Hand-over after the visit to the road contractor's setting-out crews.

They mark car parks, roads and building plots by hand, with a survey pole and a spray can. They want a GNSS layout marking robot that drives to the points of their drawing and sprays dots and lines on asphalt, concrete and gravel.

- **Volume:** 40 a year. It is a premium professional tool, and lost days on site cost them more than its price.
- **Driving:** up to 5 km/h, turning on the spot. It must climb 10° ramps and stand on them with the power off. It must work 7 hours on one charge.
- **Paint:** their own aerosol marking cans, sprayed upside down: 65 mm across, one-inch valve cup, 206 to 300 mm long, about 0.7 kg. The valve must be pressed in by 2.3 mm, which takes 35 N. One can works and two spares ride along. Cans are changed without tools.
- **Marks:** they paint along kerbs, so the spray must land within 50 mm of the robot's side. Its own wheels must not run over a straight line it is spraying.
- **Positioning:** their survey antenna has a 5/8-11 UNC mount and a TNC socket. It needs a clear view of the sky, and comes off for transport.
- **Transport:** one person lifts it into a van, so 23 kg at most with all three cans. It must pass a 750 mm gate and fit a load space 1,050 mm long.
- **Weather:** it works outdoors in rain, IP54.
- **Rough handling:** a 200 N palm on the stop button, 100 N sideways on the antenna, 150 N down on the spray unit, and a kerb hit at the front of 1 kN, pointing back and up at 45°.
- **Safety:** one emergency stop halts wheels and paint. The paint must also shut off if power fails.

The designer's answer:

## What the ramp and the kerb ask

I design for 26 kg with cans, since my first parts list comes out there, above the 23 kg wanted. The whole list must be searched for the surplus 3 kg and for what the brakes' hand releases, the mast's yielding foot, a stiffer nose beam and the can channel's guards add; until it is found, the battery (2.5 kg), the mast with its antenna (0.7 kg) and the three cans (1.7 kg) come off before the lift, which leaves 21.1 kg, still to be weighed. Neither the savings nor these additions, which are explained below, are in the model that follows, and all of them hold up its release.

- **Ramp:** 26 × 9.81 × sin 10° = 44 N. Gravel adds about 20 N (rolling resistance 0.08). On 260 mm tyres that is 64 × 0.13 = 8.3 N·m, or 4.2 N·m for each of two driven wheels.
- **Speed:** 5 km/h is 102 rpm at the wheel.
- **Kerb:** 1 kN at the front axle, which must reach the hull without bending the steering.

## Turning on the spot without scrubbing

| Choice | Option | What settles it |
|---|---|---|
| Wheels | Four driven, skid steer | Scrub at 0.7 grip over a 432 wheelbase and 494 track asks 10 N·m a side, over twice the ramp's demand |
| | Steered front wheel | A third motor and sensor, and it must turn to 90° |
| | **Two driven, one trailing caster** | 4.2 N·m a wheel, no steering drive |
| Spray | Between the wheels | The gearmotors fill the keel there, and kerbs are out of reach |
| | **Outside the right wheel** | Nozzle 57 mm outside the tyre, can in easy reach |
| Rain | Seal the whole hull | A long gasket round a folded cover, opened at every service |
| | **Sealed box in a draining hull** | One flat lid gasket round the electrics; the cover needs foam only along its rear edge |

The nozzle sits only 10 mm ahead of the drive axle, so it moves almost exactly along the robot's heading, even in a turn. The price is width: the spray unit adds 96 mm to the 579 mm over the tyres.

## Two drives in one keel

Each rear wheel has a 36 V, 100 W brushless motor on a 26:1 planetary gearhead: 0.21 × 26 × 0.8 = just over 4.3 N·m continuous, 10 N·m peak. The units lie back to back with 11 mm between them. At 42 mm across they pass the 44 mm bores of the axle plates, so a gearmotor comes out sideways with tray and box in place, once its leads are unplugged under the cover. On the right the spray frame has to be unscrewed first, as it stands in the way of wheel and gearmotor.

A jaw coupling keeps the wheel's radial shocks off the gearhead. The wheel shaft runs in two 6003 bearings, 18 mm apart. The wheel overhangs, so the outer bearing sees 45/18 = 2.5 times the wheel load. At about 3.2 kN static capacity that allows 1.3 kN straight up at the tyre.

Spring brakes of 0.4 N·m on the motors hold 10.4 N·m a wheel. The ramp asks 5.8 N·m in all.

## The caster and the nose

The swivel stands 80 mm ahead of the nose wheel's axle. The kerb blow makes 707 × (158 + 80) mm = 168 N·m at the lower swivel bearing. Over 50 mm between bearings that is 3.4 kN above and 4.1 kN below, against about 5 kN for a 6004. The 20 mm stem sees 168,000 / 785 = 214 MPa; S355 bar of this size yields at about 345.

The swivel housing is screwed to a 4 mm channel, 104 × 36, which is welded to the nose plate and both cheeks of the cowl. The side plates carry the nose into the hull. Their inside corner is R50, so that its edge stands about 6 mm clear of the welded fold.

The mast screws into a socket on top of the swivel housing, so the antenna uses the same stiff beam and stands above everything else.

## Pressing a valve from above

A solenoid under the nozzle would sit in paint, near the ground. Mine sits on top of the can's channel and lifts a rod. A lever of 99/39.5 = 2.5 to 1 presses the nozzle. The 8 mm stroke gives 8/2.5 – 0.3 free travel = 2.9 mm at the valve. At 2.7 to 1 it would be just over 2.6, of which the clamp's give would leave hardly more than the 2.3 asked, and too little for cans over 270 mm.

At the rod, the valve asks 35/2.5 = 14.0 N; spring, weights and friction bring it to 18 N. A hot solenoid gives about 22 N where the load begins. A spring returns the lever, so paint stops when power does.

## Power, stop circuit and leads

A 504 Wh bicycle battery slides onto a rail on the tail. With an estimated mean draw of 64 W, if it drives on gravel at 5 km/h for three quarters of the time, nine tenths of it last 7.1 hours.

The stop button's two contacts go to a safety relay. It opens the torque-off inputs of both drives, the brakes' feed and the solenoid's supply; the computer stays on. Fourteen sockets in the box's walls take the leads; all but the two for antennas are keyed. The antenna cable runs outside the mast, so that the mast can be unscrewed.

## Pieces for forty robots a year

This volume doesn't pay for moulds, so the shell is cut, folded and welded. Steel of half the thickness would still add about 2 kg to a 4.5 kg hull.

| Pieces | Material | Process and what it asks |
|---|---|---|
| Hull, cover, tray, box, can channel | 5052, 1.5 to 4 mm | Laser, brake: flat facets, straight bends |
| Axle plates | 6061 | Milled; faced and bored in line after welding |
| Housings, hubs, mast socket | 6061 | Turned: related fits share a chucking where the shape allows |
| Wheel shafts | C45 | Turned, keyseats milled |
| Fork | S355 | Laser-cut plates and a turned stem, welded |
| Spray frame and can holders | 304 | Bent rod and cut plate, welded |
| Nose bar | 6063 | Bent soft, then aged |
| Valve seat | Acetal | Milled; the lever's pin runs in it |

Wheels, gearmotors, bearings, solenoid, battery and most of the electronics are bought.

## Build and service

Weld the hull, bore the axle plates, coat. Fit the drives from outside, then the tray. The box is wired, tested and shut on the bench, then screwed down and plugged in. Caster, mast socket, spray frame and cover follow. With the mast unscrewed, six M5 screws open the cover. A can is lifted and comes out sideways after one hand knob is loosened and the clamp slid up.

## Check against the brief

| Target | Verdict |
|---|---|
| 23 kg with cans | **Missed:** about 26 kg |
| 750 mm gate, 1,050 mm load space | Met: 675 and 920 mm, or 994 mm long with the caster swung forward |
| 5 km/h, turn on the spot | Met: 100 W at 0.21 N·m is 4,550 rpm, or 175 rpm at the wheels, against 102 |
| Climb 10° | To be tested: 4.2 of 4.3 N·m on gravel |
| Stand on 10°, power off | Met: 20.8 N·m against 5.8 |
| 7 hours | To be tested: 7.1 by estimate |
| Valve 2.3 mm at 35 N | To be tested: with a 270 mm can the clamp gives by an estimated 0.3 mm, which leaves 2.9 – 0.3 = 2.6, at 18 N of the solenoid's 22. Even if the give grows with the cube of the can's length, it is 0.3 × (300/270)³ = 0.4 mm at 300 mm, which leaves 2.5; it has to be measured there |
| Three cans, no tools | Met up to 270 mm; to be tested for longer cans, along with the valve: the 2.5 mm left at 300 mm should spare them a reset of the stroke nut, which needs a spanner |
| Spray within 50 mm of the side, off the wheels | Met: 38 mm, and 57 mm from the tyre |
| Antenna mount | Met: 5/8-11 UNC stud and TNC plug; at 765 mm it sees the sky over the whip's 651, and it unscrews |
| IP54 | To be tested |
| 200 N on stop button | To be tested; two gussets prop the deck |
| 100 N on antenna | **Missed** if the robot stands free: 100 N × 0.8 m = 80 N·m tips it, as its weight resists with at most 255 N × 0.25 m = 64. The mast needs a foot that gives before that and springs back true, which has yet to be designed. Strength is to be tested: 100 × 371 mm on the mast stud's 12.8 mm neck is 180 MPa, close to yield, unless the tightened collar shares it |
| 150 N on spray unit | To be tested: estimated at 150 MPa in the front rod, which yields at about 230 |
| 1 kN kerb | To be tested with repeated blows: bearings and stem hold, but the nose beam may keep a slight set, about 0.5 mm at the antenna. That is small beside the 10 mm or so by which RTK fixes scatter, but it must not grow from blow to blow, and before release the beam must be thickened or closed into a box until its sum shows no set |
| Stop, power failure | Met in the circuit; to be proved on the robot |
| Price | Not costed |

Two more points are open. The brakes have no hand release, so with a flat battery the robot is carried. They must get one that is worked from outside the hull and springs back when let go, so that it can be rolled; the 11 mm between the motors may not be enough for it, nor the 44 mm bores through which they must still come out. The can channel hangs 55 mm above the ground, well below the keel's 99, and will meet stones first. It must get a sloping guard at its front and rear, which the model lacks.

design.py (build123d, millimetres) builds the pieces and their assembly, and ends with product, the parts list, where each made piece names the folder of its shop programs. Its other words: bodies: what moves as one, the first standing still; joins: how the copies of a body hold; joints: a tree, each at 0 in the pose drawn; stops: copies that meet at the end of a range; couples: gears, screws, belts and cables; followers: pushed along until they touch; rolls: how it runs on the floor; springs: their two ends; cables: drawn only; order: each copy with the way it comes from, and how far; show: about six seconds of the product at work; along: threaded on before the wire is fixed; yearly: how many are made in a year; spec: the ratings, loads, sizes and flows of such a product; drives: what moves each axis; tools: tool points with their payload; unit: two parts of one bought reducer or screw. Part 1 of 4:

FILE: design.py
"""A three-wheeled GNSS robot that sprays setting-out marks. x is right, y forward, z up."""

import math
from itertools import accumulate, combinations

from build123d import *


# ---------------------------------------------------------------- axes
TYRE_D, TYRE_W = 260, 85  # 3.00-4
AXLE_Z = TYRE_D / 2
TRACK, WHEELBASE, TRAIL = 494, 432, 80
SWIVEL_Y = WHEELBASE + TRAIL
RATIO = 26  # planetary gearhead
STROKE, VALVE_TRAVEL = 8, 3.5  # solenoid and can valve

# ---------------------------------------------------------------- hull
SHEET, SIDE_T, COVER_T, LIGHT_T = 2, 3, 1.5, 1.5  # sheet thicknesses
HULL_HALF, TAPER = 169, 1.5  # over the side plates at the axle; they close in toward the nose
SLOPE = 55  # tail plate and front slope
TAIL_Y, TAIL_Z, TAIL_LEN = -247, 397, 335  # the tail plate's top edge, and its length
HOOD_HALF, HOOD_DROP, HOOD_DEPTH = 79, 60, 33
KEEL_Z = 99
KNEE_Y, NOSE_Z, SLOPE_LEN = 321, 281, 170  # where the front slope meets the nose plate, and its length
KNEE_R = 50  # the side plates' inside corner there, which carries the nose
NOSE_Y, NOSE_HALF = 634, 98
SIDE_END, NOSE_RIM, WAIST_Z = 600, 322, 185  # the side plate's front end and upper edges
BAND, LAP = 38, 9  # the side plate's band, and how far the cover reaches in behind it
BAND_HOLES = 20  # from the hull's outer line
TAB_L, TAB_W, TAB_T, TAB_PITCH = 64, 32, 3, 44
REAR_TAB_AT = 120  # down the tail plate
FRONT_TAB_AT, HOLDER_HOLES = 10, (62, 92)  # down the front slope
ROD_FOOT_AT, ROD_FOOT_L = 148, 28  # down the front slope, behind the spare can
BAR_D, BAR_Z, BAR_HALF = 22, 301, 106
BAR_SWEEP, BAR_ARM, BAR_R = 27, 74, 66  # its swept-back ends
BEAM_W, BEAM_H, BEAM_T, BEAM_WINDOW = 104, 36, 4, 88
DRAIN_X, DRAIN_L, DRAIN_W = 100, 40, 10
SCUPPER_W = 26  # lets the deck's rain out over the side plate
BULKHEAD_Y, GUSSET_X = -36, (0, 58)
COWL_LEAN, CHEEK_LEAN, COWL_FOOT_Y = 22, 5, 632
DECK_GAP, DECK_Y, DECK_PAD_D = 6, -74, 14

# ---------------------------------------------------------------- cover, controls and lamps
ROOF_Y, ROOF_Z, ROOF_FALL = 572, 440, 2.7  # the roof's front edge, and its fall toward the tail
CREASE_X, CREASE_FLARE, SHOULDER_SLOPE = 87, 0.85, 25
NOTCH_Y, COVER_END_Y = -90, -178  # rear edge of roof and skirt
COVER_WING = [(120, -128), (122, -198)]  # x, y of the shoulder's rear corners
PEAK_X, PEAK_Y = 141, 546  # the shoulder's front corner
COVER_FIX = [(138, -152), (108, 524)]  # x, y on each shoulder
SKIRT_FIX = (166, 214)  # y, z on each skirt
LEAD_WAY_AT, LEAD_WAY_IN, LEAD_HOLE = 79, 15, 11  # the solenoid's lead, down the tail plate and in from it
MAST_HOLE, COAX_Y, COAX_HOLE = 32, 546, 16
GASKET_W, GASKET_T, GASKET_SINK, GASKET_INSET = 8, 9, 1.2, 3  # the foam's free size
WHIP_AT, STOP_AT, RESET_AT, PILOT_AT = (-34, -132), (28, -138), (98, -150), (-62, -156)  # x, y on the rear deck
USB_AT = (388, 366)  # y, z on the right cheek
PANEL_HOLE, STUD_HOLE, STUD_DEPTH = 22.3, 12.2, 12  # IEC 60947-5-1, and for a neck of M12 x 1
LAMP_PITCH, LAMP_LEAD_X, LAMP_LEAD_HOLE = 102, -25, 11
TAIL_LAMP_AT, NOSE_LAMP_Z = 52, 346

# ---------------------------------------------------------------- wheel drive; stations run outward from the axle plate's face
AXLE_FACE, AXLE_PLATE_T = 172, 12
AXLE_PLATE_HALF, AXLE_PLATE_TOP = 40, 166
REGISTER_D, REGISTER_EDGE = 44, 1  # centres the motor flange in the axle plate, and the bearing housing in the flange
MOTOR_FLANGE_T, RECESS_DEPTH, SPIGOT_L = 10, 7, 2.5
GEAR_PILOT, GEAR_PCD = 28, 35
GEAR_D, GEAR_L, GEAR_SHAFT_L = 42, 55, 17
MOTOR_D, MOTOR_L, BRAKE_D, BRAKE_L, ENCODER_L = 40, 56, 30, 20, 14
HOUSING_D, HOUSING_L = 43, 63
FLANGE_D, FLANGE_T = 62, 8
HOUSING_PCD, HOUSING_ANGLE = 53, 35
DOWEL_D, DOWEL_L, DOWEL_IN, DOWEL_HOLE = 4, 20, 6, 4.2
B6003, B6004, B6002 = (17, 35, 10), (20, 42, 12), (15, 32, 9)  # ISO 15 ball bearings: bore, outside, width
DRIVE_SEATS, SEAL_AT = (25, 43), 56
STUB_D, COLLAR_D, COLLAR_FROM = 12, 21, 21.5  # the shaft's inner end
SHAFT_END_D, SHAFT_TO, SHAFT_THREAD = 15, 81, 13
COUPLING_D, COUPLING_HUB, COUPLING_GAP = 25, 14, 12  # jaw coupling, size 12
STUB_KEY, HUB_KEY = (4, 12, 14.5), (5, 22, 67)  # DIN 6885 A: width, length, station of the middle
HUB_NECK_D, HUB_TO = 25, 82
HUB_FLANGE_D, HUB_FLANGE_T = 76, 9
CIRCLIPS = {35: (37, 1.5), 42: (44.5, 1.75)}  # DIN 472 by bore: groove diameter, thickness
CLIP_PLAY, LEAD_IN = 0.1, 0.5
SLIP, TIGHT, GRIP = 0.03, 0.01, 0.02  # a sliding fit, m5 under an inner ring, and N7 for steel pressed into aluminium

# ---------------------------------------------------------------- wheels, caster and mast
RIM_D, RIM_BORE, RIM_PCD, RIM_WEB = 124, 45, 60, 3
RIM_AT = TRACK / 2 - AXLE_FACE
CAP_D, CAP_T, CAP_BORE, CAP_HOLLOW = 40, 19, 32, 14
CROWN_T, LEG_T, FORK_INSIDE, FORK_TOP = 6, 3, 100, 272
CROWN_L, FORK_EYE, FORK_PLAY = 100, 18, 0.5
SWIVEL_D, SWIVEL_SPIGOT, SWIVEL_THROAT = 58, 50, 38
SWIVEL_FLANGE_D, SWIVEL_FLANGE_T, SWIVEL_PCD = 84, 9, 72
SWIVEL_FROM, SWIVEL_SEATS, SWIVEL_TO = -10, (-5, 45), 73  # above the nose beam
STEM_COLLAR_D, STEM_L, STEM_WASHER_T = 26, 95, 6
STEM_ROOT, STEM_RELIEF = 9.6, 3  # relief of its M12
SOCKET_D, SOCKET_FLANGE_T, SOCKET_RECESS = 28, 8, 6
SOCKET_PCD, SOCKET_THREAD = 50, 10
NOSE_HUB_D, NOSE_HUB_HALF, NOSE_SEAT, NOSE_THROAT = 42, 31, 21, 28
NOSE_FLOAT, THROAT_PLAY = 1, 0.75  # behind the right bearing, and round the spacer's collar
SPACER_D, SPACER_BORE, SPACER_SPIGOT, SPACER_COLLAR, SPACER_EDGE = 19, 12.2, 8, 16, 1
MAST_D, MAST_WALL, MAST_FROM, MAST_TO = 25, 2, 428, 765
PLUG_COLLAR, PLUG_IN, PLUG_STUD = 3, 24, 22
PLUG_BORE, PLUG_FLOOR, GLUE_PLAY = 16, 8, 0.3
SURVEY_D, SURVEY_PITCH = 25.4 * 5 / 8, 25.4 / 11  # 5/8-11 UNC survey thread
SURVEY_CORE, SURVEY_ROOT, THREAD_RELIEF = 13.5, 12.8, 4  # its tap drill and relief
STUD_THREAD = PLUG_STUD + 4
TNC_AT = (32, -22)

# ---------------------------------------------------------------- spray unit and spare cans
CHANNEL_X, CHANNEL_Y, CHANNEL_Z = (310, 374), (-42, 96), (55, 352)
CHANNEL_LIP, FRONT_LIP_Z, REAR_WALL_Z = 18, 326, 378
CAN_X, CAN_Y, CAN_CUP_Z = 347, 10, 92
CAN_D, CAN_L, CAN_DISH = 65, 270, 8  # 750 ml aerosol can
STRAP_Y, STRAP_Z, STRAP_HOLES = (-50, 78), (180, 314), (-14, 42)
STRAP_W, STRAP_T, HEIGHT_RANGE = 24, 5, 40
ROD_D, ROD_R, ROD_INSET = 9, 14, 5
ROD_BEND_Y = 207  # where the front rod turns in, clear of the spare can's top ring
KNOB_X, KNOB_Z, KNOB_SLOT = 354, 268, (199, 350)
RETAINER_T = 4
PAD_D, PAD_H, PAD_EDGE = 40, 14, 1
SEAT_HALF, SEAT_Z, SEAT_ROOF, SEAT_PLAY = 21, (58, 98), 90, 1
SEAT_SLOT, PIVOT_SLOT, SLOT_FROM = 20, 16.5, -12  # the slot is narrow only behind the can, at the pivot
SEAT_FIX_X, SEAT_FIX_Z, LIP_FIX_IN, LIP_FIX_Z = 14.5, 63, 11.5, 88  # one screw in the rear wall, and one in each lip
SEAT_THREAD, SEAT_CONE, CUP_CONE, THROAT_CONE = 11, 60, 2.3, 1.5
PIVOT_Y, PIVOT_Z, PIN_D, PIVOT_HOLE = -28.5, 75, 5, 5.1
LEVER_W, LEVER_T, LEVER_TAIL, FREE_TRAVEL = 16, 10, 8, 0.3
RELIEF_AT, RELIEF_W, RELIEF_DEPTH = 5.5, 9, 1  # across the lever, ahead of the can's axis
SPRING_Y = 38
SPRING_D, SPRING_WIRE, SPRING_SINK = 6.5, 0.5, 2
SPRING_L, SPRING_FREE = 16, 22  # fitted and free
SOLENOID, SOLENOID_Z, EAR_HALF = (44, 40, 44), 340, 20
SOLENOID_FIX, SOLENOID_THREAD, PLUNGER_D, PLUNGER_Z = 13, 8, 18, 322
PULL_Y = CHANNEL_Y[1] - SHEET - SOLENOID[1] / 2
SPARE_X, SPARE_Y, HOLDER_FOLD_Y, HOLDER_T = 238, 198, 236, 3
RING_Z = (155, 221, 312)
RING_D, RING_WIRE, BASE_RING_D, BASE_WIRE = 78, 6, 64, 4
SPARE_L = (244, 206)  # right and left spare can

# ---------------------------------------------------------------- battery
PACK_X, PACK_W, PACK_H = (-193, 119), 110, 76
PACK_AT, PACK_LIFT = 139, 17  # down the tail plate, and off it
HEAD_L, DOCK_L, LOCK_AT = 32, 43, (-212, 12)
RAIL_HOLES, DOCK_HOLES = (-130, -30, 70), ((140, 28), (140, -28))
HEAD_FIX, GLAND_AT, GLAND_D, BATTERY_LEAD = (44, 27), (135, 218), 25, 9

# ---------------------------------------------------------------- electrics
TRAY_Z, TRAY_HALF, TRAY_FLANGE = 172, 146, 34
TRAY_FIX_X, TRAY_FIX_UP = 105, 21
TRAY_RIB, TRAY_RIB_X, TRAY_RIB_Y = 16, 152, (-66, 144)
TRAY_WINDOW, TRAY_WINDOW_Y = (200, 180), 60
TONGUE_W, TONGUE_TIP, TONGUE_LEAN = 28, 12, 25  # the tray's ears, and their lead-in for the cover
BOX, BOX_Y, BOX_FLANGE, WELD_GAP = (260, 230, 100), 75, 18, 0.1
LID_FIX, LID_FIX_OUT, LID_POST = (104, 90), 12, 4  # pitch of the lid's screws along x and y, their distance from the wall, and their standoffs
LID_GASKET_W, LID_GASKET_T = 6, 4
FOOT_X, FOOT_W, FOOT_L, FOOT_H, FOOT_FIX = 115, 24, 34, 20, 26
DRIVE_X, DRIVE_Y = 80, 83  # the servo drives stand on the box's floor, which cools them
DRIVE_SIZE, DRIVE_FIX, DRIVE_BASE, DRIVE_ROWS = (70, 52, 28), (61, 42), 2, (-20, -6)
DIN_Y, DIN_FROM, DIN_FIX, DIN_H = -62, -53, (-35, 35, 105), 7.5
DIN_L, DIN_SHOULDER, DIN_ROWS, DIN_GAP, END_STOP_W = 90, 42, (28, 38), 1, 6
BOARD, BOARD_T, BOARD_CORNER, STAND = (100, 60), 1.6, 2, 6
PROCESSOR, HEAT_PAD_T = (20, 20, 2), 3
# size, pitch of the holes, their shift along the board, screw, and place on the box's floor; the computer has the 85 x 56 single-board
# format, the modem the 65 x 30 one, and radio and inertial unit the two square patterns of stacking boards
MODULES = {"Interface board": (BOARD, (92, 52), 0, 3, (72, 20)), "Computer": ((85, 56), (58, 49), -10, 2.5, (-80, 20)),
           "RTK board": ((71, 46), (64.8, 39.4), 0, 3, (0, 83)), "Modem": ((65, 30), (58, 23), 0, 2.5, (-91, -30)),
           "Radio": ((36, 36), (30.5, 30.5), 0, 3, (-104, -70)), "Inertial unit": ((27, 27), (20, 20), 0, 2.5, (-70, -70))}
# width and height, from the left
DIN_UNITS = {"Converter 5 V": (35, 55), "Converter 12 V": (52.5, 55), "Safety relay": (35, 61), "Terminal block": (20, 46), "Fuse holder": (18, 60)}
# thread in the wall, coupling thread and its pitch, the plug's diameter and length; M12 and M8 to IEC 61076-2, TNC to IEC 61169-17
PLUGS = {"Power": (16, 12, 1, 18, 26), "Encoder": (16, 12, 1, 14.5, 26), "Signal": (16, 12, 1, 14.5, 44), "Small": (12, 8, 1, 10, 34),
         "Antenna": (12, 11.1, 25.4 / 28, 14.5, 30)}
ANGLED, ELBOW_L = ("Power", "Encoder"), 30
PORT_Z, PORT_FLANGE, PORT_NOSE, PORT_DEPTH, VENT_X = 78, 3, 13, 14, -74
MOTOR_WAY_X, MOTOR_WAY_D = (48, 84), 30  # encoder and motor leads through the tray, under their sockets
# kind of plug, wall (1 front, -1 rear) and x
PORTS = {"battery": ("Power", -1, 75), "right motor": ("Power", 1, MOTOR_WAY_X[1]), "left motor": ("Power", 1, -MOTOR_WAY_X[1]),
         "right encoder": ("Encoder", 1, MOTOR_WAY_X[0]), "left encoder": ("Encoder", 1, -MOTOR_WAY_X[0]),
         "stop": ("Signal", -1, 0), "reset": ("Signal", -1, 27), "usb": ("Signal", 1, 113),
         "solenoid": ("Small", -1, 51), "tail lamp": ("Small", -1, -25), "pilot lamp": ("Small", -1, -50), "nose lamp": ("Small", 1, -113),
         "gnss": ("Antenna", 1, 0), "whip": ("Antenna", -1, -100)}
CLIP_X, CLIP_Y, CLIP_UP = (44, -70), (345, 395), 6  # the antenna's and the nose lamp's lead on the nose plate
BOARD_PLUGS = {"supply": (-35, 14), "nose lamp": (-14, 20), "tail lamp": (-2, -23), "solenoid": (30, -21), "computer": (-26, -23)}

# ---------------------------------------------------------------- standard parts
PITCH = {3: 0.5, 4: 0.7, 5: 0.8, 6: 1, 12: 1.75}
CLEAR = {2.5: 2.7, 3: 3.2, 4: 4.5, 5: 5.5, 6: 6.6}
BUTTON_HEAD = {2.5: (4.7, 1.4, 1.5), 3: (5.7, 1.65, 2), 4: (7.6, 2.2, 2.5), 5: (9.5, 2.75, 3), 6: (10.5, 3.3, 4)}
CAP_HEAD = {4: (7, 3), 5: (8.5, 4)}
CLINCH = {4: (5.4, 7.9, 2), 5: (6.4, 8.7, 2), 6: (8.7, 11, 4)}
STANDOFF = {2.5: 4.2, 3: 4.2, 4: 7.1}
UP = (Align.CENTER, Align.CENTER, Align.MIN)
DOWN = (Align.CENTER, Align.CENTER, Align.MAX)
CUT = Mode.SUBTRACT
SIDES = (1, -1)  # right, left


# ================================================================ construction planes
def sin(angle):
    return math.sin(math.radians(angle))


def cos(angle):
    return math.cos(math.radians(angle))


def tan(angle):
    return math.tan(math.radians(angle))


def X(x):
    return Plane((x, 0, 0), z_dir=(1, 0, 0))


def Y(y):
    return Plane((0, y, 0), z_dir=(0, 1, 0))


def Z(z):
    return Plane.XY.offset(z)


def corner(*planes):
    """The point where three planes meet."""
    a, b, c = (p.z_dir for p in planes)
    da, db, dc = (p.z_dir.dot(p.origin) for p in planes)
    return (b.cross(c) * da + c.cross(a) * db + a.cross(b) * dc) / a.dot(b.cross(c))


def left(point):
    return Vector(-point.X, point.Y, point.Z)


def mirrored(facet):
    return [left(p) for p in reversed(facet)]


def on(plane, first, second, side=1):
    """A place on a plane where two others cross it, facing outward, on the right or the left."""
    point, normal = corner(plane, first, second), plane.z_dir
    if side < 0:
        point, normal = left(point), left(normal)
    across = Vector(0, 1, 0) if abs(normal.X) > 0.9 else Vector(1, 0, 0)
    return Plane(point, (across - normal * normal.dot(across)).normalized(), normal).location


def behind(place, grip):
    """The place on the far face of a stack, facing the other way."""
    return place * Pos(0, 0, -grip) * Rot(180, 0, 0)


def above(place, height):
    return place * Pos(0, 0, height)


def circle_of(pcd, start=45):
    return [Pos(pcd / 2 * cos(start + 90 * k), pcd / 2 * sin(start + 90 * k)) for k in range(4)]


def four(x, y):
    return [Pos(i * x, j * y) for i in SIDES for j in SIDES]


TAIL = Plane((0, TAIL_Y, TAIL_Z), (1, 0, 0), (0, -sin(SLOPE), -cos(SLOPE)))  # its y runs up the plate
FRONT = Plane((0, KNEE_Y, NOSE_Z), (1, 0, 0), (0, sin(SLOPE), -cos(SLOPE)))  # its y runs down the slope
SIDE = Plane((HULL_HALF, 0, 0), (-sin(TAPER), cos(TAPER), 0), (cos(TAPER), sin(TAPER), 0))
PAN_EDGE = SIDE.offset(-SIDE_T - 0.05)
SKIRT = SIDE.offset(-SIDE_T - 0.8)
ROOF = Plane((0, ROOF_Y, ROOF_Z), (1, 0, 0), (0, -sin(ROOF_FALL), cos(ROOF_FALL)))
SHOULDER = Plane((CREASE_X, ROOF_Y, ROOF_Z), z_dir=(tan(SHOULDER_SLOPE), -tan(ROOF_FALL) - tan(CREASE_FLARE) * tan(SHOULDER_SLOPE), 1))
DECK, DECK_SHOULDER = (p.offset(-COVER_T - DECK_GAP) for p in (ROOF, SHOULDER))
FLOOR_Z = NOSE_Z + SHEET
BEAM_Z = FLOOR_Z + BEAM_T
COWL_FACE = Plane((0, COWL_FOOT_Y, FLOOR_Z), (1, 0, 0), (0, cos(COWL_LEAN), sin(COWL_LEAN)))
CHEEK = Plane((HULL_HALF - SIDE_T - 1.5, 0, FLOOR_Z), z_dir=(cos(TAPER), sin(TAPER), tan(CHEEK_LEAN)))
TAIL_FOOT, SLOPE_FOOT = TAIL.from_local_coords((0, -TAIL_LEN)), FRONT.from_local_coords((0, SLOPE_LEN))
# the floor ahead of and behind the keel
FLOORS = [Plane(foot, z_dir=(foot - Vector(0, 0, KEEL_Z)).cross(Vector(s, 0, 0))) for foot, s in zip((SLOPE_FOOT, TAIL_FOOT), SIDES)]


def down_tail(distance):
    return Plane(TAIL.from_local_coords((0, -distance)), z_dir=TAIL.y_dir)


def down_front(distance):
    return Plane(FRONT.from_local_coords((0, distance)), z_dir=FRONT.y_dir)


def yz(first, second):
    point = corner(X(0), first, second)
    return point.Y, point.Z


def square_to(sheet, start, end):
    """The plane of a cut edge from start to end, square to its sheet; it faces left, seen from outside."""
    return Plane(start, z_dir=sheet.z_dir.cross(end - start))


# ---------------------------------------------------------------- places that several pieces share
HOOD_PEAK, HOOD_END = TAIL.from_local_coords((HOOD_HALF, 0)), corner(PAN_EDGE, TAIL, down_tail(HOOD_DROP))
HOOD_EDGE = HOOD_END - HOOD_PEAK
COVER_EDGE = [corner(ROOF, SHOULDER, Y(NOTCH_Y)), *(corner(SHOULDER, X(x), Y(y)) for x, y in COVER_WING), corner(SHOULDER, SKIRT, Y(COVER_END_Y))]
DECK_EDGE = SKIRT.offset(-COVER_T - 1)
REAR_TAB_FIX = [(TAIL.offset(-BAND_HOLES), down_tail(REAR_TAB_AT + k * TAB_PITCH / 2)) for k in SIDES]
FRONT_TAB_FIX = [(FRONT.offset(-BAND_HOLES), down_front(FRONT_TAB_AT + k * TAB_PITCH / 2)) for k in SIDES]
HOLDER_FIX = [(FRONT.offset(-BAND_HOLES), down_front(d)) for d in HOLDER_HOLES]
ROD_FOOT_FIX = (FRONT.offset(-BAND_HOLES), down_front(ROD_FOOT_AT))
SIDE_FIX = {1: [*REAR_TAB_FIX, *FRONT_TAB_FIX, ROD_FOOT_FIX, *HOLDER_FIX], -1: REAR_TAB_FIX + HOLDER_FIX}
LEAD_WAY = (TAIL.offset(-LEAD_WAY_IN), down_tail(LEAD_WAY_AT))
REAR_COVER_FIX, FRONT_COVER_FIX = ([on(SHOULDER, X(x), Y(y), s) for s in SIDES] for x, y in COVER_FIX)
SIDE_COVER_FIX = [on(SKIRT, Y(SKIRT_FIX[0]), Z(SKIRT_FIX[1]), s) for s in SIDES]
TRAY_FIX = [p.location * Pos(s * TRAY_FIX_X, p.to_local_coords(corner(X(0), p.offset(-SHEET), Z(TRAY_Z - LIGHT_T))).Y + up * TRAY_FIX_UP)
            for p, up in ((TAIL, 1), (FRONT, -1)) for s in SIDES]
LAMPS = [TAIL.location * Pos(0, -TAIL_LAMP_AT), on(COWL_FACE, X(0), Z(NOSE_LAMP_Z))]
LAMP_FIX = [[lamp * Pos(s * LAMP_PITCH / 2, 0) for s in SIDES] for lamp in LAMPS]
PACK = TAIL.location * Pos(0, -PACK_AT)
RAIL_FIX = [PACK * Pos(x, 0) for x in RAIL_HOLES] + [PACK * Pos(*p) for p in DOCK_HOLES]
GLAND = TAIL.location * Pos(GLAND_AT[0], -GLAND_AT[1])
WHIP, STOP, PILOT = (on(DECK, X(x), Y(y)) for x, y in (WHIP_AT, STOP_AT, PILOT_AT))
RESET = on(DECK_SHOULDER, X(RESET_AT[0]), Y(RESET_AT[1]))
USB = on(CHEEK, Y(USB_AT[0]), Z(USB_AT[1]))
MAST_WAY, COAX_WAY = on(ROOF, X(0), Y(SWIVEL_Y)), on(ROOF, X(0), Y(COAX_Y))
AXLES = [Plane((s * AXLE_FACE, 0, AXLE_Z), (0, s, 0), (s, 0, 0)).location for s in SIDES]
HOUSING_FIX = four(HOUSING_PCD / 2 * cos(HOUSING_ANGLE), HOUSING_PCD / 2 * sin(HOUSING_ANGLE))
DOWEL = Pos(0, HOUSING_PCD / 2)
SWIVEL = Pos(0, SWIVEL_Y, BEAM_Z)
NOSE_AXLE = Plane((0, WHEELBASE, AXLE_Z), (0, 1, 0), (1, 0, 0)).location
BOX_AT = Pos(0, BOX_Y, TRAY_Z)
FEET = [BOX_AT * Pos(i * FOOT_X, j * BOX[1] / 2) * Rot(0, 0, 90 - 90 * j) for i in SIDES for j in SIDES]
FOOT_HOLES = [foot * Pos(0, FOOT_FIX) for foot in FEET]
MOTOR_WAY_Y = BOX_Y + BOX[1] / 2 + PLUGS["Power"][-1]
MOTOR_WAYS = [Pos(s * x, MOTOR_WAY_Y, TRAY_Z) for s in SIDES for x in MOTOR_WAY_X]
REAR_WALL, FRONT_WALL = (Plane((CAN_X, y, 0), (1, 0, 0), (0, way, 0)).location for y, way in zip(CHANNEL_Y, (-1, 1)))
SEAT_FIX = [REAR_WALL * Pos(SEAT_FIX_X, SEAT_FIX_Z), *(on(X(CHANNEL_X[1]), Y(y + s * LIP_FIX_IN), Z(LIP_FIX_Z)) for y, s in zip(CHANNEL_Y, SIDES))]
SOLENOID_SCREWS = [FRONT_WALL * Pos(s * SOLENOID_FIX, -SOLENOID_Z - SOLENOID[2] / 2) for s in SIDES]
KNOB = REAR_WALL * Pos(KNOB_X - CAN_X, KNOB_Z)
CHANNEL_FIX = [on(X(CHANNEL_X[0] + SHEET), Y(y), Z(z)) for z in STRAP_Z for y in STRAP_HOLES]
PAD_Z = CAN_CUP_Z + CAN_L - CAN_DISH


def module_holes(name):
    _, (along, across), shift, *_ = MODULES[name]
    return [Pos(shift, 0) * p for p in four(along / 2, across / 2)]


# about the middle of the box's underside
MODULE_FIX = {d: [Pos(*at) * hole for name, (*_, screw, at) in MODULES.items() if screw == d for hole in module_holes(name)] for d in (3, 2.5)}
DRIVES = [Pos(s * DRIVE_X, DRIVE_Y, LIGHT_T) for s in SIDES]
DRIVE_STUDS = [Pos(s * DRIVE_X, DRIVE_Y) * p for s in SIDES for p in four(DRIVE_FIX[0] / 2, DRIVE_FIX[1] / 2)]
DIN_STUDS = [Pos(x, DIN_Y) for x in DIN_FIX]
LID_HOLES = ([Pos(k * LID_FIX[0], s * (BOX[1] / 2 + LID_FIX_OUT)) for s in SIDES for k in (-1, 0, 1)]
             + [Pos(s * (BOX[0] / 2 + LID_FIX_OUT), k * LID_FIX[1]) for s in SIDES for k in (-1, 0, 1)])
LID_Z = BOX[2] - LIGHT_T + LID_POST
# an angled plug's lead leaves along its place's x: the battery's to the right, the others downward
PORT_PLACES = {name: Plane((x, wall * BOX[1] / 2, PORT_Z), (1, 0, 0) if wall < 0 else (0, 0, -1), (0, wall, 0)).location
               for name, (_, wall, x) in PORTS.items()}
VENT = on(Plane.XZ.offset(BOX[1] / 2), X(VENT_X), Z(PORT_Z))


# ================================================================ features
def folded(t, *facets, r=None, corners=2):
    """Bent sheet of thickness t and inside radius r. A facet is its corners on the outer skin, anticlockwise from outside;
    where two facets run along the same line there is a bend. Free corners are rounded."""
    r = r or t
    facets = [[Vector(p) for p in facet] for facet in facets]
    edges = [list(zip(f, f[1:] + f[:1])) for f in facets]
    normals = [sum((a.cross(b) for a, b in e), Vector()).normalized() for e in edges]
    setbacks, bends = [[0] * len(f) for f in facets], []
    for i, j in combinations(range(len(facets)), 2):
        for m, (a, b) in enumerate(edges[i]):
            way = (b - a).normalized()
            for n, (c, d) in enumerate(edges[j]):
                in_line = all((p - a).cross(way).length < 1e-4 for p in (c, d))
                if in_line and min((c - a).dot(way), (b - a).length) - max((d - a).dot(way), 0) > 1:
                    angle = math.degrees(math.atan2(normals[i].cross(normals[j]).dot(way), normals[i].dot(normals[j])))
                    setbacks[i][m] = setbacks[j][n] = (r + t if angle > 0 else r) * tan(abs(angle) / 2)
                    bends.append((i, m, j, n, way, angle))
    flats, solids = [], []
    for sides, normal, back in zip(edges, normals, setbacks):
        limits = [Plane(a, z_dir=normal.cross(b - a)).offset(s) for (a, b), s in zip(sides, back)]
        points = [corner(Plane(sides[0][0], z_dir=normal), limits[k - 1], limits[k]) for k in range(len(sides))]
        face = Face(Wire.make_polygon(points))
        free = [p for k, p in enumerate(points) if not back[k - 1] and not back[k]]
        if corners and free:
            face = face.fillet_2d(corners, [v for v in face.vertices() if any((Vector(v) - p).length < 1e-3 for p in free)])
        flats.append(points + points[:1])
        solids.append(Solid.extrude(face, normal * -t))
    for i, m, j, n, way, angle in bends:
        a, normal = flats[i][m], normals[i]
        start = a + way * max(0, (flats[j][n + 1] - a).dot(way))
        end = a + way * min((flats[i][m + 1] - a).dot(way), (flats[j][n] - a).dot(way))
        section = Face(Wire.make_polygon([start, end, end - normal * t, start - normal * t]))
        axis = Axis(a - normal * (r + t), way) if angle > 0 else Axis(a + normal * r, -way)
        solids.append(Solid.revolve(section, abs(angle), axis))
    return solids[0].fuse(*solids[1:], tol=1e-4).clean()


def half_section(*corners):
    """A sketch to revolve about z, given as (radius, z)."""
    with BuildSketch(Plane.XZ) as section:
        Polygon(*corners, align=None)
    return section.sketch


def bent(points, d, r, wall=0):
    """Rod or tube along a line of corners, with bends of radius r."""
    with BuildPart() as rod:
        with BuildLine() as path:
            FilletPolyline(*points, radius=r)
        with BuildSketch(Plane(points[0], z_dir=points[1] - points[0])):
            Circle(d / 2)
            if wall:
                Circle(d / 2 - wall, mode=CUT)
        sweep(path=path.line)
    return rod.part


def holes(places, d, depth=4):
    with Locations(*places):
        Hole(d / 2, depth)


def tapped(places, d, depth, pitch=None):
    """Blind tapped holes, drilled three pitches deeper than their thread."""
    pitch = pitch or PITCH[d]
    core, floor = round(d - pitch, 1) / 2, -depth - 3 * pitch
    with BuildPart() as hole:
        revolve(half_section((0, 0), (d / 2, 0), (d / 2, -depth), (core, -depth), (core, floor), (0, floor - core * tan(20))))
    with Locations(*places):
        add(hole.part, mode=CUT)


def slots(places, length, width, depth=4, rotation=0):
    """Round-ended slots, cut to this depth on both sides of each place."""
    with BuildSketch(*places) as outline:
        SlotOverall(length, width, rotation)
    extrude(outline.sketch, depth, both=True, mode=CUT)


# ================================================================ hull and cover, about the robot's origin
def make_hull_pan():
    """One strip: the tail plate with its hood, the keel with two drains in its lowest fold, the front slope and the nose plate."""
    def rim(point):
        return corner(PAN_EDGE, Y(point.Y), Z(point.Z))

    def across_keel(reach):
        """The outline of a cut through the keel, square to both floors."""
        ends = [corner(X(0), floor.offset(-SHEET), Y(s * reach)) + floor.z_dir * (s * k * reach) for floor, s in zip(FLOORS, SIDES) for k in SIDES]
        return [(p.Y, p.Z) for p in ends]

    peak, shoulder = HOOD_PEAK, HOOD_END
    heel, keel, foot, knee = rim(TAIL_FOOT), rim(Vector(0, 0, KEEL_Z)), rim(SLOPE_FOOT), rim(FRONT.origin)
    cheek, nose = rim(Vector(0, SIDE_END - 1, NOSE_Z)), Vector(NOSE_HALF, NOSE_Y, NOSE_Z)
    inward, along = TAIL.z_dir * -HOOD_DEPTH, (shoulder - peak).normalized()
    a, b = peak + along * 1.5, shoulder - along * 2.5
    hood_side = [a, a + inward, b + inward, b]
    c = peak - Vector(1.5, 0, 0)
    with BuildPart() as pan:
        add(folded(SHEET, [peak, left(peak), left(shoulder), left(heel), heel, shoulder],
                   [left(c), c, c + inward, left(c) + inward], hood_side[::-1], mirrored(hood_side[::-1]),
                   *([p, left(p), left(q), q] for p, q in ((heel, keel), (keel, foot), (foot, knee))),
                   [knee, left(knee), left(cheek), left(nose), nose, cheek]))
        with BuildSketch(Plane.YZ.offset(AXLE_FACE - AXLE_PLATE_T - 0.05), Plane.YZ.offset(-AXLE_FACE)) as notches:
            Polygon(*across_keel(AXLE_PLATE_HALF + 0.1), align=None)
        extrude(notches.sketch, AXLE_PLATE_T + 0.05, mode=CUT)
        with BuildSketch(*[Plane.YZ.offset(s * DRAIN_X) for s in SIDES]) as drains:
            Polygon(*across_keel(DRAIN_W / 2), align=None)
        extrude(drains.sketch, DRAIN_L / 2, both=True, mode=CUT)
        holes(RAIL_FIX, CLEAR[5])
        holes(TRAY_FIX, CLEAR[6])
        holes(LAMP_FIX[0], CLINCH[4][0])
        holes([LAMPS[0] * Pos(LAMP_LEAD_X, 0)], LAMP_LEAD_HOLE)
        holes([GLAND], GLAND_D + 0.2)
        holes([Pos(0, SWIVEL_Y, NOSE_Z)], BEAM_WINDOW)
    return pan.part


def side_plate(side):
    """Lies flat, with x forward and y up. The right one carries the spray unit and passes its lead."""
    tail_band, front_band, top = TAIL.offset(-BAND), FRONT.offset(-BAND), down_tail(HOOD_DROP + 0.2)
    sill, scupper, knee = Z(corner(DECK_SHOULDER, PAN_EDGE, TAIL).Z), TAIL.offset(-SCUPPER_W), (KNEE_Y, NOSE_Z)
    with BuildPart() as plate:
        with BuildSketch() as outline:
            Polygon(yz(TAIL, sill), (TAIL_FOOT.Y, TAIL_FOOT.Z), (0, KEEL_Z), (SLOPE_FOOT.Y, SLOPE_FOOT.Z), knee,
                    (SIDE_END, NOSE_Z), (SIDE_END, NOSE_RIM), yz(front_band, Z(NOSE_RIM)), yz(front_band, Z(WAIST_Z)),
                    yz(tail_band, Z(WAIST_Z)), yz(tail_band, top), yz(scupper, top), yz(scupper, sill), align=None)
            fillet(outline.vertices().sort_by_distance(knee)[1:], 3)
            fillet(outline.vertices().sort_by_distance(knee)[0], KNEE_R)
            with Locations((0, AXLE_PLATE_TOP + 0.1)):
                Rectangle(2 * AXLE_PLATE_HALF + 0.4, 80, align=(Align.CENTER, Align.MAX), mode=CUT)
            with Locations(*[yz(*p) for p in SIDE_FIX[side]]):
                Circle(CLINCH[5][0] / 2, mode=CUT)
            if side > 0:
                with Locations(yz(*LEAD_WAY)):
                    Circle(LEAD_HOLE / 2, mode=CUT)
        extrude(amount=SIDE_T / 2, both=True)
    return plate.part


def make_right_side_plate():
    return side_plate(1)


def make_left_side_plate():
    return side_plate(-1)


def axle_plate_outline(side):
    """About the axle, as seen from outside."""
    rear, front = ((p.Z - KEEL_Z) / abs(p.Y) * AXLE_PLATE_HALF for p in (TAIL_FOOT, SLOPE_FOOT))
    keel, top, half = KEEL_Z - AXLE_Z, AXLE_PLATE_TOP - AXLE_Z, side * AXLE_PLATE_HALF
    return [(-half, top), (-half, keel + rear), (0, keel), (half, keel + front), (half, top)][::side]


def axle_plate(side):
    """Welded into the side plate, and then faced, bored and tapped in line with its fellow. The gearmotor passes its bore."""
    with BuildPart() as plate:
        with BuildSketch():
            Polygon(*axle_plate_outline(side), align=None)
            Circle(REGISTER_D / 2, mode=CUT)
        extrude(amount=-AXLE_PLATE_T)
        lead_ins(plate, (REGISTER_D, 0), size=REGISTER_EDGE)
        holes(HOUSING_FIX, 5, AXLE_PLATE_T)
        holes([DOWEL], DOWEL_D - GRIP, AXLE_PLATE_T)
    return plate.part


def make_right_axle_plate():
    return axle_plate(1)


def make_left_axle_plate():
    return axle_plate(-1)


def make_keel_bulkhead():
    """Ties the two axle plates together behind the gearmotors; water passes its two notches."""
    foot = yz(FLOORS[1].offset(-SHEET), Y(BULKHEAD_Y))[1]
    with BuildPart() as bulkhead:
        with BuildSketch(Plane.XZ.offset(-BULKHEAD_Y)), Locations((0, foot)):
            Rectangle(2 * (AXLE_FACE - AXLE_PLATE_T), AXLE_PLATE_TOP - foot, align=(Align.CENTER, Align.MIN))
            with GridLocations(2 * DRAIN_X, 0, 2, 1):
                Circle(DRAIN_W, mode=CUT)
        extrude(amount=-SHEET)
    return bulkhead.part


def make_rear_deck():
    """Carries the whip and the buttons. It is welded tight to tail plate, hood and side plates, so that the roof's rain leaves by the scuppers."""
    inside, under, hood = TAIL.offset(-SHEET), DECK_SHOULDER.offset(-SHEET), square_to(TAIL, HOOD_PEAK, HOOD_END).offset(-SHEET)
    edge = Plane(corner(X(0), DECK.offset(-SHEET), inside), z_dir=ROOF.y_dir)
    at_tail, at_hood = (square_to(under, *(corner(skin, wall, X(x)) for x in (0, HULL_HALF)))
                        for skin, wall in ((under, inside), (DECK_SHOULDER, hood)))
    rear, front, step = corner(DECK, DECK_SHOULDER, edge), corner(DECK, DECK_SHOULDER, Y(DECK_Y)), Y(COVER_END_Y - 1)
    sides = [DECK, at_tail, at_hood, PAN_EDGE, step, DECK_EDGE, Y(DECK_Y)]
    shoulder = [front, *(corner(DECK_SHOULDER, a, b) for a, b in zip(sides, sides[1:]))]
    with BuildPart() as deck:
        add(folded(SHEET, [left(rear), rear, front, left(front)], shoulder, mirrored(shoulder), corners=1))
        holes([STOP, RESET], PANEL_HOLE)
        holes([WHIP, PILOT], STUD_HOLE)
        holes([above(p, -COVER_T - DECK_GAP) for p in REAR_COVER_FIX], CLINCH[5][0])
    return deck.part


def make_deck_gusset():
    """One on each side of the stop button props the deck from the tail plate."""
    under, inside = DECK.offset(-SHEET), TAIL.offset(-SHEET)
    with BuildPart() as gusset:
        with BuildSketch(Plane.YZ):
            Polygon(yz(under, Y(-225)), yz(inside, down_tail(24)), yz(inside, down_tail(120)), yz(TAIL.offset(-16), down_tail(120)),
                    yz(DECK.offset(-16), Y(DECK_Y - 8)), yz(under, Y(DECK_Y - 8)), align=None)
        extrude(amount=SHEET / 2, both=True)
    return gusset.part


def make_nose_cowl():
    """A front face, two bevels and two cheeks, whose top flanges carry the cover."""
    foot, lid = Z(FLOOR_Z + 0.75), SHOULDER.offset(-COVER_T)
    brow, chin = corner(COWL_FACE, ROOF.offset(-COVER_T - 0.5), X(CREASE_X - 3)), corner(COWL_FACE, foot, X(NOSE_HALF - 2))
    temple = corner(CHEEK, lid, Y(PEAK_Y - 2))
    bevel = Plane(brow, z_dir=(temple - brow).cross(chin - brow))
    jaw, rear, heel = corner(bevel, CHEEK, foot), FRONT.offset(-BAND - 4), Y(KNEE_Y + 8)
    cheek = [jaw, temple, corner(CHEEK, lid, rear), corner(CHEEK, rear, Z(NOSE_RIM - 10)), corner(CHEEK, heel, Z(NOSE_RIM - 10)),
             corner(CHEEK, heel, foot)]
    flange = [corner(CHEEK, lid, Y(PEAK_Y - 10)), corner(lid, X(96), Y(PEAK_Y - 10)), corner(lid, X(96), Y(500)), corner(lid, X(120), Y(470)),
              corner(lid, X(124), Y(372)), corner(CHEEK, lid, Y(372))]
    right = [[chin, brow, temple, jaw], cheek, flange]
    with BuildPart() as cowl:
        add(folded(SHEET, [chin, left(chin), left(brow), brow], *right, *map(mirrored, right)))
        holes([above(p, -COVER_T) for p in FRONT_COVER_FIX], CLINCH[5][0])
        holes(LAMP_FIX[1], CLINCH[4][0])
        holes([LAMPS[1] * Pos(LAMP_LEAD_X, 0)], LAMP_LEAD_HOLE)
        holes([USB], PANEL_HOLE)
    return cowl.part


def make_nose_beam():
    """A channel from cheek to cheek, welded to both and to the nose plate. The swivel is screwed to it alone, through the plate's window."""
    ends = CHEEK.offset(-SHEET - 0.3)
    (rear, rear_top), (front, front_top) = ([corner(ends, Y(SWIVEL_Y - s * BEAM_W / 2), Z(z)) for z in (FLOOR_Z, FLOOR_Z + BEAM_H)] for s in SIDES)
    with BuildPart() as beam:
        add(folded(BEAM_T, [rear, left(rear), left(front), front], [left(rear), rear, rear_top, left(rear_top)],
                   [front, left(front), left(front_top), front_top], r=BEAM_T + 1))
        holes([SWIVEL], SWIVEL_SPIGOT + 0.2)
        holes([SWIVEL * p for p in circle_of(SWIVEL_PCD)], CLEAR[6])
    return beam.part


BAR_Y = yz(COWL_FACE.offset(BAR_D / 2), Z(BAR_Z))[0]
BAR_TIP = Vector(BAR_HALF + BAR_ARM * cos(BAR_SWEEP), BAR_Y - BAR_ARM * sin(BAR_SWEEP), BAR_Z)
BAR_PATH = [left(BAR_TIP), Vector(-BAR_HALF, BAR_Y, BAR_Z), Vector(BAR_HALF, BAR_Y, BAR_Z), BAR_TIP]


def make_nose_bar():
    """The bumper."""
    return bent(BAR_PATH, BAR_D, BAR_R, wall=SHEET)


def make_cover():
    rear, front = COVER_EDGE[0], corner(ROOF, SHOULDER, Y(ROOF_Y))
    tail, slope, hem = TAIL.offset(LAP - BAND), FRONT.offset(LAP - BAND), Z(WAIST_Z - LAP)
    eave_rear, eave_front = COVER_EDGE[-1], corner(SHOULDER, SKIRT, slope)
    shoulder = [front, *COVER_EDGE, eave_front, corner(SHOULDER, X(PEAK_X), Y(PEAK_Y))]
    skirt = [eave_front, eave_rear, corner(SKIRT, Y(COVER_END_Y), tail), corner(SKIRT, tail, hem), corner(SKIRT, slope, hem)]
    with BuildPart() as cover:
        add(folded(COVER_T, [left(rear), rear, front, left(front)], shoulder, skirt, mirrored(shoulder), mirrored(skirt), r=SHEET, corners=6))
        holes(REAR_COVER_FIX + FRONT_COVER_FIX + SIDE_COVER_FIX, CLEAR[6])
        holes([MAST_WAY], MAST_HOLE)
        holes([COAX_WAY], COAX_HOLE)
    return cover.part

def make_tray():
    """Lies in the V of the hull and carries the box. Its ribs stand well clear of the cover; only two springy ears reach the skirts,
    with their tips bent in to lead them down, and take their screws."""
    under, edge, rib, wall = Z(TRAY_Z - LIGHT_T), X(TRAY_HALF), X(TRAY_RIB_X), SKIRT.offset(-COVER_T)
    tail, slope, lip = TAIL.offset(-SHEET), FRONT.offset(-SHEET), Z(TRAY_Z - LIGHT_T + TRAY_FLANGE * sin(SLOPE))
    (a, b), (ear_b, ear_a), knee = map(Y, TRAY_RIB_Y), (Y(SKIRT_FIX[0] + s * TONGUE_W / 2) for s in SIDES), Z(SKIRT_FIX[1] + 12)
    rim = [corner(under, *p) for p in ((edge, slope), (edge, ear_b), (wall, ear_b), (wall, ear_a), (edge, ear_a), (edge, b), (rib, b), (rib, a),
                                       (edge, a), (edge, tail))]
    rear, front = corner(edge, tail, lip), corner(edge, slope, lip)
    upstand = [rim[7], rim[6], *(corner(rib, end, under.offset(TRAY_RIB)) for end in (b, a))]
    ear = [rim[3], rim[2], corner(wall, ear_b, knee), corner(wall, ear_a, knee)]
    lean = (Vector(0, 0, cos(TONGUE_LEAN)) - wall.z_dir * sin(TONGUE_LEAN)) * TONGUE_TIP
    right = [upstand, ear, [ear[3], ear[2], ear[2] + lean, ear[3] + lean]]
    with BuildPart() as tray:
        add(folded(LIGHT_T, rim + mirrored(rim), [left(rim[-1]), rim[-1], rear, left(rear)], [rim[0], left(rim[0]), left(front), front],
                   *right, *map(mirrored, right), r=SHEET))
        holes([above(p, -SHEET) for p in TRAY_FIX + SIDE_COVER_FIX], CLINCH[5][0])
        holes(FOOT_HOLES, CLINCH[4][0])
        holes(MOTOR_WAYS, MOTOR_WAY_D)
        with BuildSketch(Pos(0, TRAY_WINDOW_Y, TRAY_Z)):
            RectangleRounded(*TRAY_WINDOW, 12)
        extrude(amount=-LIGHT_T, mode=CUT)
    return tray.part


# ================================================================ wheel drive
def lead_ins(builder, *rims, size=LEAD_IN):
    """Chamfers the round edges at these (diameter, z)."""
    rounds = builder.edges().filter_by(GeomType.CIRCLE)
    chamfer([e for e in rounds if any(abs(2 * e.radius - d) < 0.2 and abs(e.arc_center.Z - z) < 0.01 for d, z in rims)], size)


def circlip_groove(bore, z):
    """For a DIN 472 ring whose lower face lies at z."""
    d, t = CIRCLIPS[bore]
    with Locations((0, 0, z)):
        Cylinder(d / 2, t + CLIP_PLAY, align=UP, mode=CUT)


def keyseat_depth(key):
    return key[0] / 2 + 0.5


def keyway_to(d, key):
    """From the axis to the back of a hub's keyway, DIN 6885."""
    return d / 2 + key[0] / 2 - 0.2


DRIVE_CLIP_AT = DRIVE_SEATS[1] + B6003[2] + CLIP_PLAY
HUB_FROM = DRIVE_SEATS[1] + B6003[2]
HUB_FACE = RIM_AT - RIM_WEB / 2
STUB_FROM = COLLAR_FROM - COUPLING_HUB
GEAR_AT = STUB_FROM - COUPLING_GAP - GEAR_SHAFT_L
RECESS_AT, HOUSING_FACE = MOTOR_FLANGE_T - RECESS_DEPTH, MOTOR_FLANGE_T + FLANGE_T


def make_motor_flange():  # it is bedded in sealant, which isn't drawn
    """Screwed to the gearhead on the bench; the two go in through the axle plate from outside. The coupling turns in its bore."""
    spigot = REGISTER_D - SLIP
    with BuildPart() as flange:
        revolve(half_section((GEAR_PILOT / 2, GEAR_AT), (spigot / 2, GEAR_AT), (spigot / 2, 0), (FLANGE_D / 2, 0), (FLANGE_D / 2, MOTOR_FLANGE_T),
                             (REGISTER_D / 2, MOTOR_FLANGE_T), (REGISTER_D / 2, RECESS_AT), (GEAR_PILOT / 2, RECESS_AT)))
        lead_ins(flange, (spigot, GEAR_AT), (GEAR_PILOT, GEAR_AT), (REGISTER_D, MOTOR_FLANGE_T))
        holes([above(p, RECESS_AT) for p in circle_of(GEAR_PCD)], CLEAR[4], RECESS_AT - GEAR_AT)
        holes(HOUSING_FIX, CLEAR[5], MOTOR_FLANGE_T)
        holes([DOWEL], DOWEL_HOLE, MOTOR_FLANGE_T)
    return flange.part


def make_bearing_housing():
    """One bore takes both 6003 bearings, a sliding fit, with the circlip and the lip seal."""
    spigot, bore, throat, foot = REGISTER_D - SLIP, B6003[1], 30, MOTOR_FLANGE_T - SPIGOT_L
    with BuildPart() as housing:
        revolve(half_section((throat / 2, foot), (spigot / 2, foot), (spigot / 2, MOTOR_FLANGE_T), (FLANGE_D / 2, MOTOR_FLANGE_T),
                             (FLANGE_D / 2, HOUSING_FACE), (HOUSING_D / 2, HOUSING_FACE), (HOUSING_D / 2, HOUSING_L), (bore / 2, HOUSING_L),
                             (bore / 2, DRIVE_SEATS[0]), (throat / 2, DRIVE_SEATS[0])))
        lead_ins(housing, (spigot, foot), (FLANGE_D, HOUSING_FACE), (HOUSING_D, HOUSING_L), (bore, HOUSING_L))
        circlip_groove(bore, DRIVE_CLIP_AT)
        holes(HOUSING_FIX, CLEAR[5], HOUSING_FACE + 1)
        holes([DOWEL], DOWEL_HOLE, HOUSING_FACE + 1)
    return housing.part


def make_wheel_shaft():
    stub, seat, end = STUB_D - SLIP, B6003[0] + TIGHT, SHAFT_END_D - SLIP
    with BuildPart() as shaft:
        revolve(half_section((0, STUB_FROM), (stub / 2, STUB_FROM), (stub / 2, COLLAR_FROM), (COLLAR_D / 2, COLLAR_FROM),
                             (COLLAR_D / 2, DRIVE_SEATS[0]),
                             (seat / 2, DRIVE_SEATS[0]), (seat / 2, HUB_FROM - 0.5), (end / 2, HUB_FROM - 0.5), (end / 2, SHAFT_TO), (0, SHAFT_TO)))
        lead_ins(shaft, (stub, STUB_FROM), (seat, HUB_FROM - 0.5), (end, SHAFT_TO))
        for d, key in ((STUB_D, STUB_KEY), (SHAFT_END_D, HUB_KEY)):
            slots([on(X(d / 2), Y(0), Z(key[2]))], key[1], key[0], keyseat_depth(key), rotation=90)
        tapped([(0, 0, SHAFT_TO)], 6, SHAFT_THREAD)
    return shaft.part


def spacer_tube(bore, outside, length):
    """Tube between inner rings."""
    with BuildPart() as spacer:
        Cylinder(outside / 2, length, align=UP)
        holes([Pos()], bore + 0.2, length)
    return spacer.part


def make_drive_spacer():
    return spacer_tube(B6003[0], 22, DRIVE_SEATS[1] - DRIVE_SEATS[0] - B6003[2])


def make_wheel_hub():
    """Its nose clamps the inner rings, the seal runs on its neck, and its pilot centres the rim."""
    nose, pilot, back = 22.4, RIM_BORE - 0.1, HUB_FACE - HUB_FLANGE_T
    with BuildPart() as hub:
        revolve(half_section((SHAFT_END_D / 2, HUB_FROM), (nose / 2, HUB_FROM), (HUB_NECK_D / 2, HUB_FROM + 2.5), (HUB_NECK_D / 2, back),
                             (HUB_FLANGE_D / 2, back),
                             (HUB_FLANGE_D / 2, HUB_FACE), (pilot / 2, HUB_FACE), (pilot / 2, HUB_TO), (SHAFT_END_D / 2, HUB_TO)))
        lead_ins(hub, (SHAFT_END_D, HUB_FROM), (HUB_FLANGE_D, back), (pilot, HUB_TO))
        Box(keyway_to(SHAFT_END_D, HUB_KEY), HUB_KEY[0], HUB_TO, align=(Align.MIN, Align.CENTER, Align.MIN), mode=CUT)
        holes([above(p, HUB_FACE) for p in circle_of(RIM_PCD)], 6, HUB_FLANGE_T)
    return hub.part


def make_hub_cap():
    """Its screw draws the hub against the inner rings."""
    with BuildPart() as cap:
        Cylinder(CAP_D / 2, CAP_T, align=UP)
        lead_ins(cap, (CAP_D, CAP_T), size=3)
        holes([Pos()], CAP_BORE, CAP_HOLLOW)
        holes([Pos()], CLEAR[6], CAP_T)
    return cap.part


# ================================================================ caster and mast
SWIVEL_SHOULDER, SWIVEL_TOP = (z + B6004[2] for z in SWIVEL_SEATS)
SWIVEL_CLIP_AT = SWIVEL_SEATS[0] - CLIP_PLAY - CIRCLIPS[42][1]
STEM_SEAT, STEM_NECK = BEAM_Z + SWIVEL_SEATS[0] - FORK_TOP, BEAM_Z + SWIVEL_TOP - FORK_TOP - 0.5
SOCKET_L = MAST_FROM - BEAM_Z - SWIVEL_TO
NOSE_SHOULDER = NOSE_SEAT + B6002[2]
AXLE_SPACER_L = (FORK_INSIDE - FORK_PLAY) / 2 - NOSE_SHOULDER


def make_fork_crown():  # welded between the legs, as a brake can't fold so deep a U
    """About the swivel axis; its top lies at z = 0."""
    with BuildPart() as crown:
        with BuildSketch():
            Rectangle(FORK_INSIDE, CROWN_L)
            Circle(B6004[0] / 2, mode=CUT)
        extrude(amount=-CROWN_T)
    return crown.part


def make_fork_leg():
    """Lies flat, with x forward from the swivel axis and y up from the crown."""
    half, drop = CROWN_L / 2, AXLE_Z - FORK_TOP
    with BuildPart() as leg:
        with BuildSketch() as outline:
            Polygon((half, 0), (-half, 0), (-half, -28), (-TRAIL - FORK_EYE - 2, drop + 2), (-TRAIL - 8, drop - FORK_EYE),
                    (-TRAIL + 14, drop - FORK_EYE),
                    (22, -56), (half, -14), align=None)
            fillet(outline.vertices().filter_by_position(Axis.Y, 2 * drop, -1), 14)
            fillet(outline.vertices().group_by(Axis.Y)[-1], 1)
            with Locations((-TRAIL, drop)):
                Circle(6.25, mode=CUT)
        extrude(amount=LEG_T / 2, both=True)
    return leg.part


def make_fork_stem():
    """Welded into the crown from below; M12 at the top."""
    foot, seat, root = B6004[0] - 0.2, B6004[0] - SLIP, STEM_ROOT
    with BuildPart() as stem:
        revolve(half_section((0, -CROWN_T - 4), (foot / 2, -CROWN_T - 4), (foot / 2, 0), (STEM_COLLAR_D / 2, 0), (STEM_COLLAR_D / 2, STEM_SEAT),
                             (seat / 2, STEM_SEAT),
                             (seat / 2, STEM_NECK), (root / 2, STEM_NECK), (root / 2, STEM_NECK + STEM_RELIEF), (6, STEM_NECK + STEM_RELIEF),
                             (6, STEM_L), (0, STEM_L)))
        lead_ins(stem, (foot, -CROWN_T - 4), (seat, STEM_NECK))
        lead_ins(stem, (12, STEM_L), size=1.2)
    return stem.part


def make_swivel_housing():
    """The lower 6004 is pressed in from below to its shoulder and carries the weight; the upper one slides in from above, and floats."""
    seat, mouth, step = B6004[1] - GRIP, B6004[1] + GRIP, SWIVEL_SEATS[1] - 1
    with BuildPart() as housing:
        revolve(half_section((seat / 2, SWIVEL_FROM), (SWIVEL_SPIGOT / 2, SWIVEL_FROM), (SWIVEL_SPIGOT / 2, 0), (SWIVEL_FLANGE_D / 2, 0),
                             (SWIVEL_FLANGE_D / 2, SWIVEL_FLANGE_T), (SWIVEL_D / 2, SWIVEL_FLANGE_T), (SWIVEL_D / 2, SWIVEL_TO),
                             (mouth / 2, SWIVEL_TO), (mouth / 2, step), (SWIVEL_THROAT / 2, step), (SWIVEL_THROAT / 2, SWIVEL_SHOULDER),
                             (seat / 2, SWIVEL_SHOULDER)))
        lead_ins(housing, (seat, SWIVEL_FROM), (SWIVEL_SPIGOT, SWIVEL_FROM), (SWIVEL_FLANGE_D, SWIVEL_FLANGE_T), (SWIVEL_D, SWIVEL_TO),
                 (mouth, SWIVEL_TO))
        circlip_groove(B6004[1], SWIVEL_CLIP_AT - CLIP_PLAY)
        holes(circle_of(SWIVEL_PCD), 6, SWIVEL_FLANGE_T)
        tapped([above(p, SWIVEL_TO) for p in circle_of(SOCKET_PCD, 0)], 4, SOCKET_THREAD)
    return housing.part


def make_swivel_spacer():
    return spacer_tube(B6004[0], 26, SWIVEL_SEATS[1] - SWIVEL_SHOULDER)


def make_mast_socket():
    """Closes the swivel housing; tapped 5/8-11 UNC for the mast."""
    spigot, core, recess, thread_from = B6004[1] - 0.1, SURVEY_CORE, 24, SOCKET_L - STUD_THREAD
    with BuildPart() as socket:
        revolve(half_section((recess / 2, -3), (spigot / 2, -3), (spigot / 2, 0), (SWIVEL_D / 2, 0), (SWIVEL_D / 2, SOCKET_FLANGE_T),
                             (SOCKET_D / 2, SOCKET_FLANGE_T),
                             (SOCKET_D / 2, SOCKET_L), (SURVEY_D / 2, SOCKET_L), (SURVEY_D / 2, thread_from), (core / 2, thread_from),
                             (core / 2, SOCKET_RECESS), (recess / 2, SOCKET_RECESS)))
        lead_ins(socket, (spigot, -3), (SWIVEL_D, SOCKET_FLANGE_T), (SOCKET_D, SOCKET_L))
        holes(circle_of(SOCKET_PCD, 0), CLEAR[4], SOCKET_FLANGE_T + 1)
    return socket.part


def make_mast_tube():
    with BuildPart() as tube:
        with BuildSketch():
            Circle(MAST_D / 2)
            Circle(MAST_D / 2 - MAST_WALL, mode=CUT)
        extrude(amount=MAST_TO - MAST_FROM - 2 * PLUG_COLLAR)
    return tube.part


def make_mast_plug():
    """Bonded into each end of the mast; its stud has the 5/8-11 UNC survey thread."""
    spigot, root, top = MAST_D - 2 * MAST_WALL - GLUE_PLAY, SURVEY_ROOT, PLUG_COLLAR + PLUG_IN
    with BuildPart() as plug:
        revolve(half_section((0, -PLUG_STUD), (SURVEY_D / 2, -PLUG_STUD), (SURVEY_D / 2, -THREAD_RELIEF), (root / 2, -THREAD_RELIEF), (root / 2, 0),
                             (MAST_D / 2, 0),
                             (MAST_D / 2, PLUG_COLLAR), (spigot / 2, PLUG_COLLAR), (spigot / 2, top), (PLUG_BORE / 2, top),
                             (PLUG_BORE / 2, PLUG_FLOOR),
                             (0, PLUG_FLOOR - PLUG_BORE / 2 * tan(20))))
        lead_ins(plug, (spigot, top))
        lead_ins(plug, (SURVEY_D, -PLUG_STUD), size=1.5)
    return plug.part


def make_nose_hub():
    """The left 6002 is pressed to its shoulder; the right one, by both rings, only until it meets the spacer, so the bolt can't load the balls."""
    bore, pilot, face, step = B6002[1] - GRIP, RIM_BORE - 0.1, -RIM_WEB / 2, NOSE_SEAT - NOSE_FLOAT
    with BuildPart() as hub:
        revolve(half_section((NOSE_HUB_D / 2, -NOSE_HUB_HALF), (NOSE_HUB_D / 2, face - HUB_FLANGE_T), (HUB_FLANGE_D / 2, face - HUB_FLANGE_T),
                             (HUB_FLANGE_D / 2, face), (pilot / 2, face), (pilot / 2, 4), (NOSE_HUB_D / 2, 7), (NOSE_HUB_D / 2, NOSE_HUB_HALF),
                             (bore / 2, NOSE_HUB_HALF), (bore / 2, step), (NOSE_THROAT / 2, step),
                             (NOSE_THROAT / 2, -NOSE_SEAT), (bore / 2, -NOSE_SEAT), (bore / 2, -NOSE_HUB_HALF)))
        lead_ins(hub, *[(d, s * NOSE_HUB_HALF) for d in (NOSE_HUB_D, bore) for s in SIDES], (HUB_FLANGE_D, face - HUB_FLANGE_T))
        holes([above(p, face) for p in circle_of(RIM_PCD)], 6, HUB_FLANGE_T)
    return hub.part


def make_nose_spacer():
    """Between the inner rings; its collar lies in the hub's throat and keeps it in line for the bolt."""
    half = [(NOSE_THROAT / 2 - THROAT_PLAY, SPACER_COLLAR / 2), (SPACER_D / 2, SPACER_COLLAR / 2), (SPACER_D / 2, NOSE_SEAT),
            (SPACER_BORE / 2, NOSE_SEAT)]
    with BuildPart() as spacer:
        revolve(half_section(*half, *[(r, -z) for r, z in half[::-1]]))
        lead_ins(spacer, *[(SPACER_BORE, s * NOSE_SEAT) for s in SIDES], size=SPACER_EDGE)
    return spacer.part
